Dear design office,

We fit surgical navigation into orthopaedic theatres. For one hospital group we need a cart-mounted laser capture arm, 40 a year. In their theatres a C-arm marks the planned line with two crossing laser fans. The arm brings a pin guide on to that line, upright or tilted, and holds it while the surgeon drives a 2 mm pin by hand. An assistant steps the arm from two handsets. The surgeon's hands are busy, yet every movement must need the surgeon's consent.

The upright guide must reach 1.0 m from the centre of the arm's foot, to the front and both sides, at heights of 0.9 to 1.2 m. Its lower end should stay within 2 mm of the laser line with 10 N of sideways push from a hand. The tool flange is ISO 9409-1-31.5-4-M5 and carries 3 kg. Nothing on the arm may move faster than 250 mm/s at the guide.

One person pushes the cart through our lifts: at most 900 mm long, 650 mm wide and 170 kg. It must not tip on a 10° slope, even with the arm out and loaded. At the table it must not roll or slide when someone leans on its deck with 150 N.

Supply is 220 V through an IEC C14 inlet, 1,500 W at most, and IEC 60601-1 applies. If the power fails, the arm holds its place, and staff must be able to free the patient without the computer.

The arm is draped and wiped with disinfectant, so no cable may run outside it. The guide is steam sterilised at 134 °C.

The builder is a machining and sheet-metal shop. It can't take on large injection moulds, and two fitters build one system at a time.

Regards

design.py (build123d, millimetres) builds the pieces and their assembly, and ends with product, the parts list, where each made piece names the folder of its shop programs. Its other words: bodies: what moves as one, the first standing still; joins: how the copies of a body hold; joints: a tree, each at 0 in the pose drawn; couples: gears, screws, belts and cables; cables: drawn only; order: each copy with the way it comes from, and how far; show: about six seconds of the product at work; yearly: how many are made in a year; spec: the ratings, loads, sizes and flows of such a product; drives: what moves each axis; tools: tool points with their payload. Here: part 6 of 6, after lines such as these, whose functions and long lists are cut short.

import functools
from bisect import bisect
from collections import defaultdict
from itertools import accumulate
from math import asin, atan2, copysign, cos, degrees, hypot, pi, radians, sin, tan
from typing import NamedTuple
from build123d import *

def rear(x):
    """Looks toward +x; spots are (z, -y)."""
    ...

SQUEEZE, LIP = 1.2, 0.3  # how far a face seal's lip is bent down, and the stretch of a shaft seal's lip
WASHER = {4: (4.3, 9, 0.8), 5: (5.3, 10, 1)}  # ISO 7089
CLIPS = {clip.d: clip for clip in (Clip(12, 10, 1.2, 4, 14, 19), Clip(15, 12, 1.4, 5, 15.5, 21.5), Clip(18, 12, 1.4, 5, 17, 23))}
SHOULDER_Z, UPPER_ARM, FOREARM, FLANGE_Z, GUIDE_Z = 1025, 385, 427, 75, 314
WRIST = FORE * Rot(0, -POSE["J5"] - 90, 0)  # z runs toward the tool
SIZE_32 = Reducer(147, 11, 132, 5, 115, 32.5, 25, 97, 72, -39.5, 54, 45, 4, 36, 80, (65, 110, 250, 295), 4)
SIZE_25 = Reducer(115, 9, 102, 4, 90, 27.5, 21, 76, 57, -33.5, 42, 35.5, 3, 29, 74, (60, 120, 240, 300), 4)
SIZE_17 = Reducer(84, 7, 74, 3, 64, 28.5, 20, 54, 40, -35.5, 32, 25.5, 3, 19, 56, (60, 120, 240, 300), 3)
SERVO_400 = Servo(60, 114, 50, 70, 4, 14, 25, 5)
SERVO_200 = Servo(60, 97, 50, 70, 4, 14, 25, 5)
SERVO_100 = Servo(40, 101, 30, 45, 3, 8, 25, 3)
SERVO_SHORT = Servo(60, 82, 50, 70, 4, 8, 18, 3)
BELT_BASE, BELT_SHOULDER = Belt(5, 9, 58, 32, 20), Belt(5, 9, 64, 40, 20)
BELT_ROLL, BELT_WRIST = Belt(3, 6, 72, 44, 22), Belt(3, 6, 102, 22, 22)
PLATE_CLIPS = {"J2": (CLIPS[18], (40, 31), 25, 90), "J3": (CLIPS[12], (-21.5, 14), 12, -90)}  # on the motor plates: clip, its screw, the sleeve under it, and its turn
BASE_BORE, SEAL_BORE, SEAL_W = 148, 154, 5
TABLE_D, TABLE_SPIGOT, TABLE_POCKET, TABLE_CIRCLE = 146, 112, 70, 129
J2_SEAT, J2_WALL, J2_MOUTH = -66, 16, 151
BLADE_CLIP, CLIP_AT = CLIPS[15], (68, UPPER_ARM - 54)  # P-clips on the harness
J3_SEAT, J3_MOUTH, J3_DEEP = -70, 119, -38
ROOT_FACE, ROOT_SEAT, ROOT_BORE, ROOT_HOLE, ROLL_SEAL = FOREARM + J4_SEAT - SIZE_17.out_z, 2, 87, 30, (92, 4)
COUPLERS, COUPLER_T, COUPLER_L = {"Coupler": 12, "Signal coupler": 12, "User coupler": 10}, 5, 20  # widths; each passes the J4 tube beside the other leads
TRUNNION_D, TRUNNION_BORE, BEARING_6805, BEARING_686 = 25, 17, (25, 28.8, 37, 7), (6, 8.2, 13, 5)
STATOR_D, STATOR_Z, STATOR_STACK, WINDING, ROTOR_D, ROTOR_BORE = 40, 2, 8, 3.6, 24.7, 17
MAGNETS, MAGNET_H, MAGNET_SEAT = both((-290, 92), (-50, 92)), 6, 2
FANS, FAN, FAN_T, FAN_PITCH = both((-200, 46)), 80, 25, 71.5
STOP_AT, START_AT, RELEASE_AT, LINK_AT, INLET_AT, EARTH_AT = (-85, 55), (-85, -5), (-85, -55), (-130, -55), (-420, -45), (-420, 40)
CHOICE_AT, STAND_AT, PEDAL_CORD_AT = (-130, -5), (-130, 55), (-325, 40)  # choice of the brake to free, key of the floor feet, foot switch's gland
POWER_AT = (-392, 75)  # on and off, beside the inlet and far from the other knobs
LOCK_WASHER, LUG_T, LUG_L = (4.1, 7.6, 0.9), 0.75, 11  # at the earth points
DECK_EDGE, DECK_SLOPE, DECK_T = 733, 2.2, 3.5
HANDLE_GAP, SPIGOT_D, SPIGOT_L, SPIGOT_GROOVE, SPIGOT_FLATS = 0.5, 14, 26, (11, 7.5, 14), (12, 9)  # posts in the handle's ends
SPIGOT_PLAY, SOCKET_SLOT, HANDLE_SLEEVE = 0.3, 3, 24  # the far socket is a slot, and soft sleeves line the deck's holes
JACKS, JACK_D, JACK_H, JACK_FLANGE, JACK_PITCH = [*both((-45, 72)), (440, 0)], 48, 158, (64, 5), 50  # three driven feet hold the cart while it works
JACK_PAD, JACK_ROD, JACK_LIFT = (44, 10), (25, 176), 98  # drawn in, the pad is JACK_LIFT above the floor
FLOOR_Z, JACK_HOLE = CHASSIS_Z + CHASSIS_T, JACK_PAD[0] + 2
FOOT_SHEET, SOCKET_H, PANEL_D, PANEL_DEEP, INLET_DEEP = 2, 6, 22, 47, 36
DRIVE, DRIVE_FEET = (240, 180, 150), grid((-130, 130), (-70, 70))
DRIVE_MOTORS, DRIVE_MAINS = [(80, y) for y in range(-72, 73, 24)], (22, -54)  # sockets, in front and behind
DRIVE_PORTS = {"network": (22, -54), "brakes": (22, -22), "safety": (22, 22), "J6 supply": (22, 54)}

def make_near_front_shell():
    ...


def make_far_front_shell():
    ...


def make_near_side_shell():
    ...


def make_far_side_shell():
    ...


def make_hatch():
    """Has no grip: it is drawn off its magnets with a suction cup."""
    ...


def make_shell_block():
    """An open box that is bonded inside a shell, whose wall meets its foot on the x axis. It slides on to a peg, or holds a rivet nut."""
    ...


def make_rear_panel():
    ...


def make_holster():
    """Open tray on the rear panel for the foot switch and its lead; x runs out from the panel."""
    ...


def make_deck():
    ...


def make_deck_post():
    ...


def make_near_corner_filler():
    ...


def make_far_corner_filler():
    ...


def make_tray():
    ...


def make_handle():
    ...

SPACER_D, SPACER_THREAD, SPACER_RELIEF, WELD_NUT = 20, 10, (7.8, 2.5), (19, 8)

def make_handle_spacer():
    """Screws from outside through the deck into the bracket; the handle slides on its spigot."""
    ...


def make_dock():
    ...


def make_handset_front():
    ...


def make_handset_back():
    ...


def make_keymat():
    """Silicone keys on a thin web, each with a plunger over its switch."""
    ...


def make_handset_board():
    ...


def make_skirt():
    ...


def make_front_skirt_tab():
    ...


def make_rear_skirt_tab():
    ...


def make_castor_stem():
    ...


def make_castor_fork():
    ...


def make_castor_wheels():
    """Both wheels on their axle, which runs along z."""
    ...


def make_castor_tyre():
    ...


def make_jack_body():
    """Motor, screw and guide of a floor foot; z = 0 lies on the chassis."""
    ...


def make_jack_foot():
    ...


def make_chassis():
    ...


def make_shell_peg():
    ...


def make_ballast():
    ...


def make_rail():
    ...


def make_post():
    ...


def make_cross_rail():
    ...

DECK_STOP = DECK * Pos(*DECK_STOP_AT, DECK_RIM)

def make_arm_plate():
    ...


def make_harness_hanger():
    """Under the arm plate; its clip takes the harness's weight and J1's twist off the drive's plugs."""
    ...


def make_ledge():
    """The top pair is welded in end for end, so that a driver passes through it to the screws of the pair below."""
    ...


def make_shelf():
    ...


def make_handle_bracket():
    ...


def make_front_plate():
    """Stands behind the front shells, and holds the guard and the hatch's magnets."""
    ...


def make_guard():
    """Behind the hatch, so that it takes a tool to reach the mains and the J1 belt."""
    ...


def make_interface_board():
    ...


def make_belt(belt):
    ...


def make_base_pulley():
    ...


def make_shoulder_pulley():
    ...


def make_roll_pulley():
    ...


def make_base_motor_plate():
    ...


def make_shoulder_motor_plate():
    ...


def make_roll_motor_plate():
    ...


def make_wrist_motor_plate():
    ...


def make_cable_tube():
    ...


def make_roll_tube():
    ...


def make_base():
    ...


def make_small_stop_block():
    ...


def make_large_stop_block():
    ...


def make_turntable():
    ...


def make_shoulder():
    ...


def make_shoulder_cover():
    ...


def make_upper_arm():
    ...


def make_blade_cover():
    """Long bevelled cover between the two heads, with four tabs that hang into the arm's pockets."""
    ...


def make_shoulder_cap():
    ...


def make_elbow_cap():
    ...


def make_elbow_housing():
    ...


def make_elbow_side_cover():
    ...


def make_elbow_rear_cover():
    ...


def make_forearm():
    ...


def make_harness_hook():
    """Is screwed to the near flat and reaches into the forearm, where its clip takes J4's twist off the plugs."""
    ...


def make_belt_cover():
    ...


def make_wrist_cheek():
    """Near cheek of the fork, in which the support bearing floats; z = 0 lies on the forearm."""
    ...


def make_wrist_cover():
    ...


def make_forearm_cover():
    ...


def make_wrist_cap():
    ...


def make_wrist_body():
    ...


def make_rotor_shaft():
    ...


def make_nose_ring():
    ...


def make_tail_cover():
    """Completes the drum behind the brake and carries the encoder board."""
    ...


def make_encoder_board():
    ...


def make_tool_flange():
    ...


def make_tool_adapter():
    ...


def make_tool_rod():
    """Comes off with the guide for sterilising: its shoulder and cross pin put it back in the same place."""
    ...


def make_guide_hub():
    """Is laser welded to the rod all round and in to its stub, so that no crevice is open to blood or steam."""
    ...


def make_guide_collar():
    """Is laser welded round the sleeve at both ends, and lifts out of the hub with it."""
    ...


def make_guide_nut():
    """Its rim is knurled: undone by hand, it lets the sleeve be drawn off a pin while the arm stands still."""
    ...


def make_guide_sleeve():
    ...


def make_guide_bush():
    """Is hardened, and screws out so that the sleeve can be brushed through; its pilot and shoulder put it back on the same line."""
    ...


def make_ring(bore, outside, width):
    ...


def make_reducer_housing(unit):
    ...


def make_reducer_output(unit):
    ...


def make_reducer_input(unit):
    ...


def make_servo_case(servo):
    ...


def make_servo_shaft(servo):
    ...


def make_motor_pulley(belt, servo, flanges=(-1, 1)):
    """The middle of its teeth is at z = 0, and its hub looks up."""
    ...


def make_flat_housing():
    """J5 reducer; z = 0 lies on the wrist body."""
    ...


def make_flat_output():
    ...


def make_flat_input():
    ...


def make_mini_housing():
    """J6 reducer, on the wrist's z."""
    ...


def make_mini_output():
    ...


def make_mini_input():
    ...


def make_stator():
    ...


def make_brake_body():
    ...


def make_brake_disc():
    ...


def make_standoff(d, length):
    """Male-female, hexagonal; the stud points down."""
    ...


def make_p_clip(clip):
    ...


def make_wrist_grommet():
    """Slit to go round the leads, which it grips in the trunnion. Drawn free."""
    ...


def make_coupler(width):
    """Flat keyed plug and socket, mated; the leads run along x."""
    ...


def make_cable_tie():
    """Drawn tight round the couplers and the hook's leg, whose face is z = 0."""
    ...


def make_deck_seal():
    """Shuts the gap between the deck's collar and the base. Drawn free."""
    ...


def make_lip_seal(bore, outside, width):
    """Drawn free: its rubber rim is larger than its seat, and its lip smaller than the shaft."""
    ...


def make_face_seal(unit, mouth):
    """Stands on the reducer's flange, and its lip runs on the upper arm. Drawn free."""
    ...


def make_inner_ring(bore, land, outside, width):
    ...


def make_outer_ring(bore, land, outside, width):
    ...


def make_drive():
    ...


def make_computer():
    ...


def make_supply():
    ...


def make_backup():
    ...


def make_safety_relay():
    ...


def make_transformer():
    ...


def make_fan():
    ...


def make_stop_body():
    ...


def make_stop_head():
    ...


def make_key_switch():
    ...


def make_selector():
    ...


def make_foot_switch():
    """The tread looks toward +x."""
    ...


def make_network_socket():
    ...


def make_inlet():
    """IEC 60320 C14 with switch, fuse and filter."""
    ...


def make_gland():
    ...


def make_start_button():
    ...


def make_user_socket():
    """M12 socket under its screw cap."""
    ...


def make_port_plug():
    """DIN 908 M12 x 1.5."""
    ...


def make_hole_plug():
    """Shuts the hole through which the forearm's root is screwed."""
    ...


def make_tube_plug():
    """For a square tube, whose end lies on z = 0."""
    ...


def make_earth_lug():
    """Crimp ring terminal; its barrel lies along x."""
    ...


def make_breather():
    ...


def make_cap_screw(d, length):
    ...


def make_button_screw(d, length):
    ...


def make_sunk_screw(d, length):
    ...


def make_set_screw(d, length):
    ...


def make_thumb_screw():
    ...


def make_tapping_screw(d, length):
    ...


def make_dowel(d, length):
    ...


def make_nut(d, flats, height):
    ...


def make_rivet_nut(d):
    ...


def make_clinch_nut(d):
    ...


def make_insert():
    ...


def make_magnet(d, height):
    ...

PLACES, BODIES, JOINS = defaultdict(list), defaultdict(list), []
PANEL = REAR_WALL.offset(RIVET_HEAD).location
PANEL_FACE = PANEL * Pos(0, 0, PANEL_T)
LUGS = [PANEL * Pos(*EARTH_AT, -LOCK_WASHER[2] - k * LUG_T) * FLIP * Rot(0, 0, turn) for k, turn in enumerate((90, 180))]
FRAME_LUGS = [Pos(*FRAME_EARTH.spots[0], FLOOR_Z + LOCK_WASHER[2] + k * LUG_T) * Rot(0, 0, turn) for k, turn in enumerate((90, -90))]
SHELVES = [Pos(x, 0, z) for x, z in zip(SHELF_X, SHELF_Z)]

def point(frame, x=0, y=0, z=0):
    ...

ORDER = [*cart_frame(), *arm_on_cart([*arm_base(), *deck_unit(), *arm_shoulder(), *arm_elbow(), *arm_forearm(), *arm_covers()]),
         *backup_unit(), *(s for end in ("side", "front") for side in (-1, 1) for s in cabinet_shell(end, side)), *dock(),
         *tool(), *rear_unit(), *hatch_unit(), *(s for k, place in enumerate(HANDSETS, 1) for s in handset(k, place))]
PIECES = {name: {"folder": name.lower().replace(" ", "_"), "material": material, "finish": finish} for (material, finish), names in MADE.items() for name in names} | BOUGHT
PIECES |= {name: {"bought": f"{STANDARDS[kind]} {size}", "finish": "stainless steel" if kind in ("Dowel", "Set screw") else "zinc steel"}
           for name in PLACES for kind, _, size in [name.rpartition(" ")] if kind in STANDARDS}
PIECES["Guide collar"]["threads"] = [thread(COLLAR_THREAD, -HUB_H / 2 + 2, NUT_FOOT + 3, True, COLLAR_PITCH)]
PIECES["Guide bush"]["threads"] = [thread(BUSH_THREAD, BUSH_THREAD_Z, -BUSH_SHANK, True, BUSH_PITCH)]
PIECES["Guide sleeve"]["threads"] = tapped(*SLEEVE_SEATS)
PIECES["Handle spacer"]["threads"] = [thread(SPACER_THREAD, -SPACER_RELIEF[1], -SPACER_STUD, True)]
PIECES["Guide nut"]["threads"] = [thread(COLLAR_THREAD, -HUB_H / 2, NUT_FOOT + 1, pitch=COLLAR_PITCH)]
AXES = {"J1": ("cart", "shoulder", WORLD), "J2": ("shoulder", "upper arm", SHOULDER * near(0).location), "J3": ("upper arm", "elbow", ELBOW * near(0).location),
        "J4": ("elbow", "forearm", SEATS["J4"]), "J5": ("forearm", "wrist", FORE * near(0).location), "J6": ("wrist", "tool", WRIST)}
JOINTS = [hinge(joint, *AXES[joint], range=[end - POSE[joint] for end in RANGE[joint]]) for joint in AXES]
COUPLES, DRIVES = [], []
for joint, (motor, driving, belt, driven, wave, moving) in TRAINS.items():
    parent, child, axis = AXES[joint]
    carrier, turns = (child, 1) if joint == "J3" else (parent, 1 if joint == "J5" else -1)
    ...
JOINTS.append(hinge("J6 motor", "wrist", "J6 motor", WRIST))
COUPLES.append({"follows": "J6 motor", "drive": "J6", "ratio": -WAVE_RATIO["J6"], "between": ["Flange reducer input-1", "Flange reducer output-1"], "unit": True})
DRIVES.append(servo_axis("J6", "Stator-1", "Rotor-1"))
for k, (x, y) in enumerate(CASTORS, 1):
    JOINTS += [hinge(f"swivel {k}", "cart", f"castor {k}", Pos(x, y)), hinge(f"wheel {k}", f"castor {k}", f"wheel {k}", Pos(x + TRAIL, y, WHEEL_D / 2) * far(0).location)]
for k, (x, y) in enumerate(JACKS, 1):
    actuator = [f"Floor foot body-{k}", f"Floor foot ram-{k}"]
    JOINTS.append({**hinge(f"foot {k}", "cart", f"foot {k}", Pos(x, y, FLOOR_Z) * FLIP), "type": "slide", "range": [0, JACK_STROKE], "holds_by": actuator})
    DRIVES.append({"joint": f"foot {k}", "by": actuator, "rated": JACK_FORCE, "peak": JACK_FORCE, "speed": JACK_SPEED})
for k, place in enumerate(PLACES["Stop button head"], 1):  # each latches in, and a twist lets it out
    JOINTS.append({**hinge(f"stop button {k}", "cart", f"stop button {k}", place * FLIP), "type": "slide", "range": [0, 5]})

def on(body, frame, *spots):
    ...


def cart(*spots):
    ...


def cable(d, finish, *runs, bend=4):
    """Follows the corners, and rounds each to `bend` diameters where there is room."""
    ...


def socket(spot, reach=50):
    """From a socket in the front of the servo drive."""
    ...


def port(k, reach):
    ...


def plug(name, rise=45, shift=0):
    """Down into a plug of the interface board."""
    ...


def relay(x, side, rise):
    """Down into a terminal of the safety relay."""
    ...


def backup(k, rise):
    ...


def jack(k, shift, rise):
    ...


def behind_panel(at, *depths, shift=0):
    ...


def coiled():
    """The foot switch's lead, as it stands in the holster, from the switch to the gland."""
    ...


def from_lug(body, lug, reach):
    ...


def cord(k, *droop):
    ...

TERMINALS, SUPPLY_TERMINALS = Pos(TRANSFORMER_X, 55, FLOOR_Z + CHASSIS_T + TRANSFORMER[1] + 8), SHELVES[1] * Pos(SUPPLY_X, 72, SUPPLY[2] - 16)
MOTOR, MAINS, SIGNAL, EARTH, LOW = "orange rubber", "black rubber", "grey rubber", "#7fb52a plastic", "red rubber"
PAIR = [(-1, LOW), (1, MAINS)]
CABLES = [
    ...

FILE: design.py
    cable(7, MAINS, on("cart", PANEL_FACE, (INLET_AT[0] - 23.7, INLET_AT[1], -28), (INLET_AT[0] - 70, INLET_AT[1], -28)), on("cart", TERMINALS, (25, -9, 0))),
    cable(3, EARTH, behind_panel(INLET_AT, INLET_DEEP, 52), on("cart", LUGS[0], (40, 0, 52)), from_lug("cart", LUGS[0], 19)[::-1]),
    cable(3, EARTH, from_lug("cart", LUGS[1], 20), cart((478, -60, 220)), from_lug("cart", FRAME_LUGS[0], 18)[::-1]),
    cable(7, MAINS, on("cart", TERMINALS, (25, 8, 0), (166, 28, 0)), on("cart", SHELVES[2] * rear(DRIVE[0] / 2).location, (DRIVE_MAINS[0], -76, 44), (*DRIVE_MAINS, SOCKET_H))),
    cable(6, MAINS, on("cart", TERMINALS, (-25, 0, 0), (-130, 0, 0)), cart((150, 130, 290)), on("cart", SUPPLY_TERMINALS, (6, 58, 30), (6, 0, 30), (6, 0, 0))),
    cable(6, LOW, on("cart", SUPPLY_TERMINALS, (-24, 0, 0), (-24, 0, 30), (-24, 58, 30), (-64, 58, -130)), backup(0, 45)),
    cable(6, LOW, on("cart", SUPPLY_TERMINALS, (20, 0, 0), (20, 0, 30)), socket(DRIVE_PORTS["J6 supply"], 40)[::-1]),
    cable(6, LOW, backup(1, 104)[::-1], plug("supply", 40)),
    cable(4, SIGNAL, behind_panel(POWER_AT, PANEL_DEEP, 68), cart((400, -94, 318), (150, -94, 318)), backup(2, 50)),
    cable(4, SIGNAL, port(4, 43), cart((45, -129, 340)), backup(3, 100)),
    cable(4, LOW, port(3, 32), cart((120, -120, 360)), plug("computer supply", 40)),
    cable(5, SIGNAL, port(2, 45), cart((90, -125, 507)), socket(DRIVE_PORTS["network"])[::-1]),
    cable(4, SIGNAL, port(0, 55), cart((100, -140, 345), (150, -80, 360)), plug("computer", 60)),
    cable(5, SIGNAL, port(1, 64), cart((120, -150, 455), (150, -94, 460), (235, -94, 460), (466, 98, 460), (466, 98, 602)), behind_panel(LINK_AT, 70, PANEL_DEEP - 15)),
    cable(7, SIGNAL, socket(DRIVE_PORTS["brakes"]), cart((144, -22, 456)), plug("drive", 150)),
    cable(7, SIGNAL, socket(DRIVE_PORTS["safety"]), cart((142, 22, 464)), relay(0, 1, 86)),
    cable(4, LOW, relay(-28, 1, 42)[::-1], plug("relay", 122)),
    cable(4, SIGNAL, behind_panel(STOP_AT, PANEL_DEEP, 68), cart((470, -86, 600), (470, -86, 428)), relay(0, -1, 48)),
    cable(4, SIGNAL, on("cart", DECK_STOP, (0, 0, -PANEL_DEEP), (0, 0, -100)), cart((100, 170, 470), (240, 160, 450), (330, 70, 445)), relay(-14, -1, 60)),
    cable(4, SIGNAL, behind_panel(START_AT, PANEL_DEEP, 68), cart((470, -24, 600), (470, -24, 430)), relay(14, 1, 50)),
    cable(4, SIGNAL, coiled(), behind_panel(PEDAL_CORD_AT, -34, 60), relay(14, -1, 32), bend=3.2),
    cable(4, SIGNAL, behind_panel(RELEASE_AT, PANEL_DEEP, 70), behind_panel(CHOICE_AT, 70, PANEL_DEEP, shift=3)),
    cable(5, SIGNAL, behind_panel(CHOICE_AT, PANEL_DEEP, 72, shift=-3), cart((470, 18, 450)), plug("release", 135)),
    cable(5, LOW, relay(-14, 1, 76)[::-1], plug("feet", 156)),
    cable(5, LOW, behind_panel(STAND_AT, PANEL_DEEP, 84, shift=3), cart((466, -64, 470), (466, -50, 436)), relay(28, 1, 36)),
    cable(5, LOW, behind_panel(STAND_AT, PANEL_DEEP, 74, shift=-3), cart((476, -40, 470), (490, 0, 330)), on("cart", Pos(*JACKS[2], FLOOR_Z + JACK_H - 20), (50, 0, 0), (JACK_D / 2, 0, 0))),
    cable(5, LOW, on("cart", Pos(*JACKS[2], FLOOR_Z + JACK_H - 20), (0, -JACK_D / 2, 0), (0, -60, 0)), cart((200, -96, 262), (140, -96, 262), (40, -96, 318)), jack(1, 10, 33)),
    cable(5, LOW, jack(1, -10, 33)[::-1], jack(0, -10, 33)),
    cable(5, SIGNAL, jack(0, 10, 80)[::-1], cart((150, -62, 372), (235, -62, 372), (300, -62, 416)), relay(-28, -1, 36)),
    *(cable(1.5, colour, on("cart", PANEL, (x - FAN / 2, y + k, -FAN_T / 2), (x - FAN, y + k, -FAN_T)), cart((440, -1.6 * y - k, 435)), plug(name, 135, k))
      for (x, y), name in zip(FANS, ("near fan", "far fan")) for k, colour in PAIR),
    cord(0, (304, -240, 585), (372, -238, 502), (503, -222, 448), (548, -160, 424)),
    cord(1, (360, -240, 585), (410, -228, 500), (505, -212, 440), (546, -158, 396)),
]


if __name__ == "__main__":
    assembly = Compound(children=[
        PLACES["Arm plate"][0] * make_arm_plate(),  # Arm plate-1
        PLACES["Harness hanger"][0] * make_harness_hanger(),  # Harness hanger-1
        PLACES["Chassis"][0] * make_chassis(),  # Chassis-1
        *[place * make_castor_stem() for place in PLACES["Castor stem"]],  # Castor stem
        *[place * make_castor_fork() for place in PLACES["Castor fork"]],  # Castor fork
        *[place * make_castor_wheels() for place in PLACES["Castor wheels"]],  # Castor wheels
        *[place * make_castor_tyre() for place in PLACES["Castor tyre"]],  # Castor tyre
        *[place * make_jack_body() for place in PLACES["Floor foot body"]],  # Floor foot body
        *[place * make_jack_foot() for place in PLACES["Floor foot ram"]],  # Floor foot ram
        *[place * make_shell_peg() for place in PLACES["Shell peg"]],  # Shell peg
        PLACES["Ballast"][0] * make_ballast(),  # Ballast-1
        PLACES["Transformer"][0] * make_transformer(),  # Transformer-1
        PLACES["Backup unit"][0] * make_backup(),  # Backup unit-1
        *[place * make_rail() for place in PLACES["Rail"]],  # Rail
        *[place * make_post() for place in PLACES["Post"]],  # Post
        *[place * make_ledge() for place in PLACES["Ledge"]],  # Ledge
        *[place * make_cross_rail() for place in PLACES["Cross rail"]],  # Cross rail
        *[place * make_tube_plug() for place in PLACES["Tube plug"]],  # Tube plug
        *[place * make_ring(*LOCK_WASHER) for place in PLACES["Lock washer"]],  # Lock washer
        *[place * make_earth_lug() for place in PLACES["Earth lug"]],  # Earth lug
        PLACES["Skirt"][0] * make_skirt(),  # Skirt-1
        PLACES["Front skirt tab"][0] * make_front_skirt_tab(),  # Front skirt tab-1
        PLACES["Rear skirt tab"][0] * make_rear_skirt_tab(),  # Rear skirt tab-1
        *[place * make_shelf() for place in PLACES["Shelf"]],  # Shelf
        *[place * make_clinch_nut(4) for place in PLACES["Clinch nut M4"]],  # Clinch nut M4
        PLACES["Safety relay"][0] * make_safety_relay(),  # Safety relay-1
        *[place * make_clinch_nut(3) for place in PLACES["Clinch nut M3"]],  # Clinch nut M3
        PLACES["Interface board"][0] * make_interface_board(),  # Interface board-1
        *[place * make_ring(*WASHER[5]) for place in PLACES["Washer M5"]],  # Washer M5
        PLACES["Computer"][0] * make_computer(),  # Computer-1
        PLACES["Power supply"][0] * make_supply(),  # Power supply-1
        PLACES["Servo drive"][0] * make_drive(),  # Servo drive-1
        PLACES["Handle bracket"][0] * make_handle_bracket(),  # Handle bracket-1
        *[place * make_nut(SPACER_THREAD, *WELD_NUT) for place in PLACES["Weld nut"]],  # Weld nut
        PLACES["Front plate"][0] * make_front_plate(),  # Front plate-1
        PLACES["Near side shell"][0] * make_near_side_shell(),  # Near side shell-1
        *[place * make_shell_block() for place in PLACES["Shell block"]],  # Shell block
        *[place * make_rivet_nut(4) for place in PLACES["Rivet nut M4"]],  # Rivet nut M4
        PLACES["Far side shell"][0] * make_far_side_shell(),  # Far side shell-1
        PLACES["Near front shell"][0] * make_near_front_shell(),  # Near front shell-1
        PLACES["Far front shell"][0] * make_far_front_shell(),  # Far front shell-1
        PLACES["Base"][0] * make_base(),  # Base-1
        *[place * make_reducer_housing(SIZE_25) for place in PLACES["Reducer 25 housing"]],  # Reducer 25 housing
        *[place * make_reducer_output(SIZE_25) for place in PLACES["Reducer 25 output"]],  # Reducer 25 output
        *[place * make_reducer_input(SIZE_25) for place in PLACES["Reducer 25 input"]],  # Reducer 25 input
        *[place * make_base_pulley() for place in PLACES["Base pulley"]],  # Base pulley
        *[place * make_small_stop_block() for place in PLACES["Small stop block"]],  # Small stop block
        *[place * make_servo_case(SERVO_400) for place in PLACES["Servo 400 W case"]],  # Servo 400 W case
        *[place * make_servo_shaft(SERVO_400) for place in PLACES["Servo 400 W shaft"]],  # Servo 400 W shaft
        *[place * make_base_motor_plate() for place in PLACES["Base motor plate"]],  # Base motor plate
        *[place * make_motor_pulley(BELT_BASE, SERVO_400) for place in PLACES["Motor pulley 5M"]],  # Motor pulley 5M
        *[place * make_belt(BELT_BASE) for place in PLACES["Base belt"]],  # Base belt
        PLACES["Base seal"][0] * make_lip_seal(TABLE_D, SEAL_BORE, SEAL_W),  # Base seal-1
        PLACES["Turntable"][0] * make_turntable(),  # Turntable-1
        *[place * make_cable_tube() for place in PLACES["Cable tube"]],  # Cable tube
        PLACES["Deck"][0] * make_deck(),  # Deck-1
        *[place * make_deck_post() for place in PLACES["Deck post"]],  # Deck post
        *[place * make_insert() for place in PLACES["Insert M5"]],  # Insert M5
        PLACES["Tray"][0] * make_tray(),  # Tray-1
        PLACES["Dock"][0] * make_dock(),  # Dock-1
        PLACES["Near corner filler"][0] * make_near_corner_filler(),  # Near corner filler-1
        PLACES["Far corner filler"][0] * make_far_corner_filler(),  # Far corner filler-1
        *[place * make_stop_body() for place in PLACES["Stop button body"]],  # Stop button body
        *[place * make_stop_head() for place in PLACES["Stop button head"]],  # Stop button head
        *[place * make_ring(PANEL_D, 29, 6) for place in PLACES["Panel nut"]],  # Panel nut
        *[place * make_ring(SPACER_D - LIP, HANDLE_SLEEVE + LIP, DECK_T + HANDLE_GAP) for place in PLACES["Handle sleeve"]],  # Handle sleeve
        PLACES["Deck seal"][0] * make_deck_seal(),  # Deck seal-1
        PLACES["Upper arm"][0] * make_upper_arm(),  # Upper arm-1
        PLACES["Shoulder"][0] * make_shoulder(),  # Shoulder-1
        PLACES["Reducer 32 housing"][0] * make_reducer_housing(SIZE_32),  # Reducer 32 housing-1
        PLACES["Reducer 32 output"][0] * make_reducer_output(SIZE_32),  # Reducer 32 output-1
        PLACES["Reducer 32 input"][0] * make_reducer_input(SIZE_32),  # Reducer 32 input-1
        PLACES["Shoulder pulley"][0] * make_shoulder_pulley(),  # Shoulder pulley-1
        PLACES["Large stop block"][0] * make_large_stop_block(),  # Large stop block-1
        PLACES["Shoulder motor plate"][0] * make_shoulder_motor_plate(),  # Shoulder motor plate-1
        PLACES["Shoulder belt"][0] * make_belt(BELT_SHOULDER),  # Shoulder belt-1
        PLACES["Spacer sleeve M5"][0] * make_ring(*WASHER[5][:2], PLATE_CLIPS["J2"][2]),  # Spacer sleeve M5-1
        *[place * make_p_clip(CLIPS[18]) for place in PLACES["P-clip 18"]],  # P-clip 18
        PLACES["Shoulder seal"][0] * make_face_seal(SIZE_32, J2_MOUTH),  # Shoulder seal-1
        PLACES["Elbow housing"][0] * make_elbow_housing(),  # Elbow housing-1
        PLACES["Reducer 17 housing"][0] * make_reducer_housing(SIZE_17),  # Reducer 17 housing-1
        PLACES["Reducer 17 output"][0] * make_reducer_output(SIZE_17),  # Reducer 17 output-1
        PLACES["Reducer 17 input"][0] * make_reducer_input(SIZE_17),  # Reducer 17 input-1
        PLACES["Roll pulley"][0] * make_roll_pulley(),  # Roll pulley-1
        PLACES["Servo 100 W case"][0] * make_servo_case(SERVO_100),  # Servo 100 W case-1
        PLACES["Servo 100 W shaft"][0] * make_servo_shaft(SERVO_100),  # Servo 100 W shaft-1
        PLACES["Roll motor plate"][0] * make_roll_motor_plate(),  # Roll motor plate-1
        *[place * make_motor_pulley(BELT_ROLL, SERVO_100) for place in PLACES["Motor pulley 3M"]],  # Motor pulley 3M
        PLACES["Roll belt"][0] * make_belt(BELT_ROLL),  # Roll belt-1
        PLACES["Servo 200 W case"][0] * make_servo_case(SERVO_200),  # Servo 200 W case-1
        PLACES["Servo 200 W shaft"][0] * make_servo_shaft(SERVO_200),  # Servo 200 W shaft-1
        PLACES["Elbow seal"][0] * make_face_seal(SIZE_25, J3_MOUTH),  # Elbow seal-1
        PLACES["Breather"][0] * make_breather(),  # Breather-1
        PLACES["Spacer sleeve M4"][0] * make_ring(*WASHER[4][:2], PLATE_CLIPS["J3"][2]),  # Spacer sleeve M4-1
        *[place * make_p_clip(CLIPS[12]) for place in PLACES["P-clip 12"]],  # P-clip 12
        *[place * make_ring(*WASHER[4]) for place in PLACES["Washer M4"]],  # Washer M4
        *[place * make_p_clip(BLADE_CLIP) for place in PLACES["P-clip"]],  # P-clip
        PLACES["Forearm"][0] * make_forearm(),  # Forearm-1
        PLACES["Roll seal"][0] * make_lip_seal(SIZE_17.flange, *ROLL_SEAL),  # Roll seal-1
        PLACES["User socket"][0] * make_user_socket(),  # User socket-1
        PLACES["Port plug"][0] * make_port_plug(),  # Port plug-1
        PLACES["Roll tube"][0] * make_roll_tube(),  # Roll tube-1
        PLACES["Hole plug"][0] * make_hole_plug(),  # Hole plug-1
        PLACES["Rotor shaft"][0] * make_rotor_shaft(),  # Rotor shaft-1
        PLACES["Rotor"][0] * make_ring(ROTOR_BORE, ROTOR_D, STATOR_STACK + 2),  # Rotor-1
        PLACES["Flange reducer housing"][0] * make_mini_housing(),  # Flange reducer housing-1
        PLACES["Flange reducer output"][0] * make_mini_output(),  # Flange reducer output-1
        PLACES["Flange reducer input"][0] * make_mini_input(),  # Flange reducer input-1
        PLACES["Tail cover"][0] * make_tail_cover(),  # Tail cover-1
        PLACES["Encoder board"][0] * make_encoder_board(),  # Encoder board-1
        PLACES["Wrist body"][0] * make_wrist_body(),  # Wrist body-1
        PLACES["Rotor bearing outer"][0] * make_outer_ring(*BEARING_686),  # Rotor bearing outer-1
        PLACES["Rotor bearing inner"][0] * make_inner_ring(*BEARING_686),  # Rotor bearing inner-1
        PLACES["Stator"][0] * make_stator(),  # Stator-1
        PLACES["Nose ring"][0] * make_nose_ring(),  # Nose ring-1
        PLACES["Brake body"][0] * make_brake_body(),  # Brake body-1
        PLACES["Brake disc"][0] * make_brake_disc(),  # Brake disc-1
        PLACES["Encoder magnet"][0] * make_magnet(6, 2.5),  # Encoder magnet-1
        PLACES["Wrist reducer housing"][0] * make_flat_housing(),  # Wrist reducer housing-1

        PLACES["Wrist reducer output"][0] * make_flat_output(),  # Wrist reducer output-1
        PLACES["Wrist reducer input"][0] * make_flat_input(),  # Wrist reducer input-1
        PLACES["Wrist pulley"][0] * make_motor_pulley(BELT_WRIST, SERVO_SHORT, ()),  # Wrist pulley-1
        PLACES["Wrist grommet"][0] * make_wrist_grommet(),  # Wrist grommet-1
        PLACES["Wrist bearing outer"][0] * make_outer_ring(*BEARING_6805),  # Wrist bearing outer-1
        PLACES["Wrist bearing inner"][0] * make_inner_ring(*BEARING_6805),  # Wrist bearing inner-1
        PLACES["Wrist cheek"][0] * make_wrist_cheek(),  # Wrist cheek-1
        PLACES["Harness hook"][0] * make_harness_hook(),  # Harness hook-1
        PLACES["Coupler"][0] * make_coupler(COUPLERS["Coupler"]),  # Coupler-1
        PLACES["Signal coupler"][0] * make_coupler(COUPLERS["Signal coupler"]),  # Signal coupler-1
        PLACES["User coupler"][0] * make_coupler(COUPLERS["User coupler"]),  # User coupler-1
        PLACES["Cable tie"][0] * make_cable_tie(),  # Cable tie-1
        PLACES["Short servo case"][0] * make_servo_case(SERVO_SHORT),  # Short servo case-1
        PLACES["Short servo shaft"][0] * make_servo_shaft(SERVO_SHORT),  # Short servo shaft-1
        PLACES["Wrist motor plate"][0] * make_wrist_motor_plate(),  # Wrist motor plate-1
        PLACES["Wrist belt"][0] * make_belt(BELT_WRIST),  # Wrist belt-1
        PLACES["Shoulder cover"][0] * make_shoulder_cover(),  # Shoulder cover-1
        PLACES["Elbow side cover"][0] * make_elbow_side_cover(),  # Elbow side cover-1
        PLACES["Elbow rear cover"][0] * make_elbow_rear_cover(),  # Elbow rear cover-1
        PLACES["Belt cover"][0] * make_belt_cover(),  # Belt cover-1
        PLACES["Blade cover"][0] * make_blade_cover(),  # Blade cover-1
        PLACES["Shoulder cap"][0] * make_shoulder_cap(),  # Shoulder cap-1
        PLACES["Elbow cap"][0] * make_elbow_cap(),  # Elbow cap-1
        PLACES["Forearm cover"][0] * make_forearm_cover(),  # Forearm cover-1
        PLACES["Wrist cover"][0] * make_wrist_cover(),  # Wrist cover-1
        PLACES["Wrist cap"][0] * make_wrist_cap(),  # Wrist cap-1
        *[place * make_handle_spacer() for place in PLACES["Handle spacer"]],  # Handle spacer
        PLACES["Handle"][0] * make_handle(),  # Handle-1
        PLACES["Guide sleeve"][0] * make_guide_sleeve(),  # Guide sleeve-1
        PLACES["Guide collar"][0] * make_guide_collar(),  # Guide collar-1
        *[place * make_guide_bush() for place in PLACES["Guide bush"]],  # Guide bush
        PLACES["Guide hub"][0] * make_guide_hub(),  # Guide hub-1
        PLACES["Tool rod"][0] * make_tool_rod(),  # Tool rod-1
        PLACES["Guide nut"][0] * make_guide_nut(),  # Guide nut-1
        PLACES["Tool flange"][0] * make_tool_flange(),  # Tool flange-1
        PLACES["Tool adapter"][0] * make_tool_adapter(),  # Tool adapter-1
        PLACES["Thumb screw"][0] * make_thumb_screw(),  # Thumb screw-1
        PLACES["Rear panel"][0] * make_rear_panel(),  # Rear panel-1
        *[place * make_fan() for place in PLACES["Fan"]],  # Fan
        PLACES["Start button"][0] * make_start_button(),  # Start button-1
        PLACES["Key switch"][0] * make_key_switch(),  # Key switch-1
        PLACES["Network socket"][0] * make_network_socket(),  # Network socket-1
        PLACES["Brake selector"][0] * make_selector(),  # Brake selector-1
        PLACES["Feet switch"][0] * make_key_switch(),  # Feet switch-1
        PLACES["Power switch"][0] * make_selector(),  # Power switch-1
        PLACES["Holster"][0] * make_holster(),  # Holster-1
        PLACES["Mains inlet"][0] * make_inlet(),  # Mains inlet-1
        PLACES["Earth stud"][0] * make_button_screw(4, 12),  # Earth stud-1
        *[place * make_gland() for place in PLACES["Cord gland"]],  # Cord gland
        *[place * make_nut(12, 17, 5) for place in PLACES["Gland nut"]],  # Gland nut
        PLACES["Foot switch"][0] * make_foot_switch(),  # Foot switch-1
        PLACES["Hatch"][0] * make_hatch(),  # Hatch-1
        *[place * make_magnet(10, MAGNET_H) for place in PLACES["Hatch magnet"]],  # Hatch magnet
        PLACES["Guard"][0] * make_guard(),  # Guard-1
        *[place * make_handset_front() for place in PLACES["Handset front"]],  # Handset front
        *[place * make_keymat() for place in PLACES["Keymat"]],  # Keymat
        *[place * make_handset_board() for place in PLACES["Handset board"]],  # Handset board
        *[place * make_handset_back() for place in PLACES["Handset back"]],  # Handset back
        *[place * make_button_screw(3, 6) for place in PLACES["Button screw M3x6"]],  # Button screw M3x6
        PLACES["Button screw M4x10"][0] * make_button_screw(4, 10),  # Button screw M4x10-1
        *[place * make_button_screw(4, 16) for place in PLACES["Button screw M4x16"]],  # Button screw M4x16
        *[place * make_button_screw(4, 30) for place in PLACES["Button screw M4x30"]],  # Button screw M4x30
        *[place * make_cap_screw(2, 16) for place in PLACES["Cap screw M2x16"]],  # Cap screw M2x16
        *[place * make_cap_screw(3, 6) for place in PLACES["Cap screw M3x6"]],  # Cap screw M3x6
        *[place * make_cap_screw(3, 8) for place in PLACES["Cap screw M3x8"]],  # Cap screw M3x8
        *[place * make_cap_screw(3, 12) for place in PLACES["Cap screw M3x12"]],  # Cap screw M3x12
        *[place * make_cap_screw(3, 14) for place in PLACES["Cap screw M3x14"]],  # Cap screw M3x14
        *[place * make_cap_screw(3, 20) for place in PLACES["Cap screw M3x20"]],  # Cap screw M3x20
        *[place * make_cap_screw(4, 6) for place in PLACES["Cap screw M4x6"]],  # Cap screw M4x6
        *[place * make_cap_screw(4, 8) for place in PLACES["Cap screw M4x8"]],  # Cap screw M4x8
        *[place * make_cap_screw(4, 10) for place in PLACES["Cap screw M4x10"]],  # Cap screw M4x10
        *[place * make_cap_screw(4, 12) for place in PLACES["Cap screw M4x12"]],  # Cap screw M4x12
        *[place * make_cap_screw(4, 14) for place in PLACES["Cap screw M4x14"]],  # Cap screw M4x14
        *[place * make_cap_screw(4, 16) for place in PLACES["Cap screw M4x16"]],  # Cap screw M4x16
        *[place * make_cap_screw(4, 20) for place in PLACES["Cap screw M4x20"]],  # Cap screw M4x20
        *[place * make_cap_screw(4, 35) for place in PLACES["Cap screw M4x35"]],  # Cap screw M4x35
        *[place * make_cap_screw(5, 12) for place in PLACES["Cap screw M5x12"]],  # Cap screw M5x12
        *[place * make_cap_screw(5, 16) for place in PLACES["Cap screw M5x16"]],  # Cap screw M5x16
        *[place * make_cap_screw(5, 20) for place in PLACES["Cap screw M5x20"]],  # Cap screw M5x20
        *[place * make_cap_screw(5, 25) for place in PLACES["Cap screw M5x25"]],  # Cap screw M5x25
        *[place * make_cap_screw(5, 30) for place in PLACES["Cap screw M5x30"]],  # Cap screw M5x30
        PLACES["Cap screw M5x35"][0] * make_cap_screw(5, 35),  # Cap screw M5x35-1
        *[place * make_cap_screw(8, 16) for place in PLACES["Cap screw M8x16"]],  # Cap screw M8x16
        *[place * make_cap_screw(8, 20) for place in PLACES["Cap screw M8x20"]],  # Cap screw M8x20
        *[place * make_cap_screw(8, 30) for place in PLACES["Cap screw M8x30"]],  # Cap screw M8x30
        *[place * make_cap_screw(8, 35) for place in PLACES["Cap screw M8x35"]],  # Cap screw M8x35
        PLACES["Cap screw M8x80"][0] * make_cap_screw(8, 80),  # Cap screw M8x80-1
        *[place * make_cap_screw(10, 35) for place in PLACES["Cap screw M10x35"]],  # Cap screw M10x35
        *[place * make_dowel(3, 10) for place in PLACES["Dowel 3x10"]],  # Dowel 3x10
        *[place * make_dowel(4, 12) for place in PLACES["Dowel 4x12"]],  # Dowel 4x12
        PLACES["Dowel 4x24"][0] * make_dowel(4, 24),  # Dowel 4x24-1
        PLACES["Dowel 5x12"][0] * make_dowel(5, 12),  # Dowel 5x12-1
        *[place * make_dowel(5, 16) for place in PLACES["Dowel 5x16"]],  # Dowel 5x16
        PLACES["Dowel 6x16"][0] * make_dowel(6, 16),  # Dowel 6x16-1
        *[place * make_dowel(8, 24) for place in PLACES["Dowel 8x24"]],  # Dowel 8x24
        *[place * make_nut(3, 5.5, 2.4) for place in PLACES["Nut M3"]],  # Nut M3
        *[place * make_nut(4, 7, 3.2) for place in PLACES["Nut M4"]],  # Nut M4
        *[place * make_nut(8, 13, 6.8) for place in PLACES["Nut M8"]],  # Nut M8
        *[place * make_set_screw(3, 4) for place in PLACES["Set screw M3x4"]],  # Set screw M3x4
        PLACES["Set screw M3x5"][0] * make_set_screw(3, 5),  # Set screw M3x5-1
        *[place * make_set_screw(4, 5) for place in PLACES["Set screw M4x5"]],  # Set screw M4x5
        *[place * make_set_screw(5, 6) for place in PLACES["Set screw M5x6"]],  # Set screw M5x6
        *[place * make_set_screw(6, 12) for place in PLACES["Set screw M6x12"]],  # Set screw M6x12
        *[place * make_standoff(3, 10) for place in PLACES["Standoff M3x10"]],  # Standoff M3x10
        *[place * make_standoff(3, 18) for place in PLACES["Standoff M3x18"]],  # Standoff M3x18
        *[place * make_standoff(4, 18) for place in PLACES["Standoff M4x18"]],  # Standoff M4x18
        *[place * make_sunk_screw(3, 10) for place in PLACES["Sunk screw M3x10"]],  # Sunk screw M3x10
        *[place * make_sunk_screw(3, 16) for place in PLACES["Sunk screw M3x16"]],  # Sunk screw M3x16
        *[place * make_tapping_screw(2.2, 6.5) for place in PLACES["Tapping screw 2.2x6.5"]],  # Tapping screw 2.2x6.5
        *[place * make_tapping_screw(2.2, 9.5) for place in PLACES["Tapping screw 2.2x9.5"]],  # Tapping screw 2.2x9.5
        *[place * make_tapping_screw(2.9, 13) for place in PLACES["Tapping screw 2.9x13"]],  # Tapping screw 2.9x13
        *[place * make_tapping_screw(3.5, 13) for place in PLACES["Tapping screw 3.5x13"]],  # Tapping screw 3.5x13
    ])

product = {
    "name": "Cart-mounted laser capture arm",
    "yearly": 40,
    "pieces": PIECES,
    "bodies": dict(BODIES),
    "joins": JOINS,
    "joints": JOINTS,
    "couples": COUPLES,
    "drives": DRIVES,
    # A C-arm's two laser fans mark the pin's line. The guide has no sensor, so that it can be autoclaved. The surgeon watches it with a foot on the enabling switch, and calls the steps
    # to an assistant at the handsets, until the laser's cross lies on the collar's. This is done at two places 300 apart along the line, and the controller lays the sleeve through both
    # and feeds it along itself. With the collar at the lower place, 0.5 mm misread at each is 0.2 degrees, and 0.9 mm at the tip.
    "tools": [{"on": "Tool flange-1", "at": point(WRIST, z=FLANGE_Z), "payload_kg": 3}],
    "cables": CABLES,
    "order": ORDER,
    "show": [{"move": {f"foot {k + 1}": JACK_LIFT for k in range(len(JACKS))}, "seconds": 1},  # the feet come down on the floor
             {"move": {"J1": -30, "J2": -25, "J3": -20, "J4": 82, "J5": 35, "J6": -70}, "seconds": 1.5},  # arm lifted clear
             {"move": {"J1": 25, "J2": 5, "J3": -10, "J4": -82, "J5": -20, "J6": 60}, "seconds": 2},  # swung over to the laser line
             {"move": {"J1": 15, "J2": 20, "J3": -14, "J4": -15, "J5": -8, "J6": 25}, "seconds": 1.5},  # the sleeve comes down on the line
             {"move": dict.fromkeys(AXES, 0), "seconds": 1}],
    "spec": {"grams": 150000, "volts": 220, "watts": 1500},
}
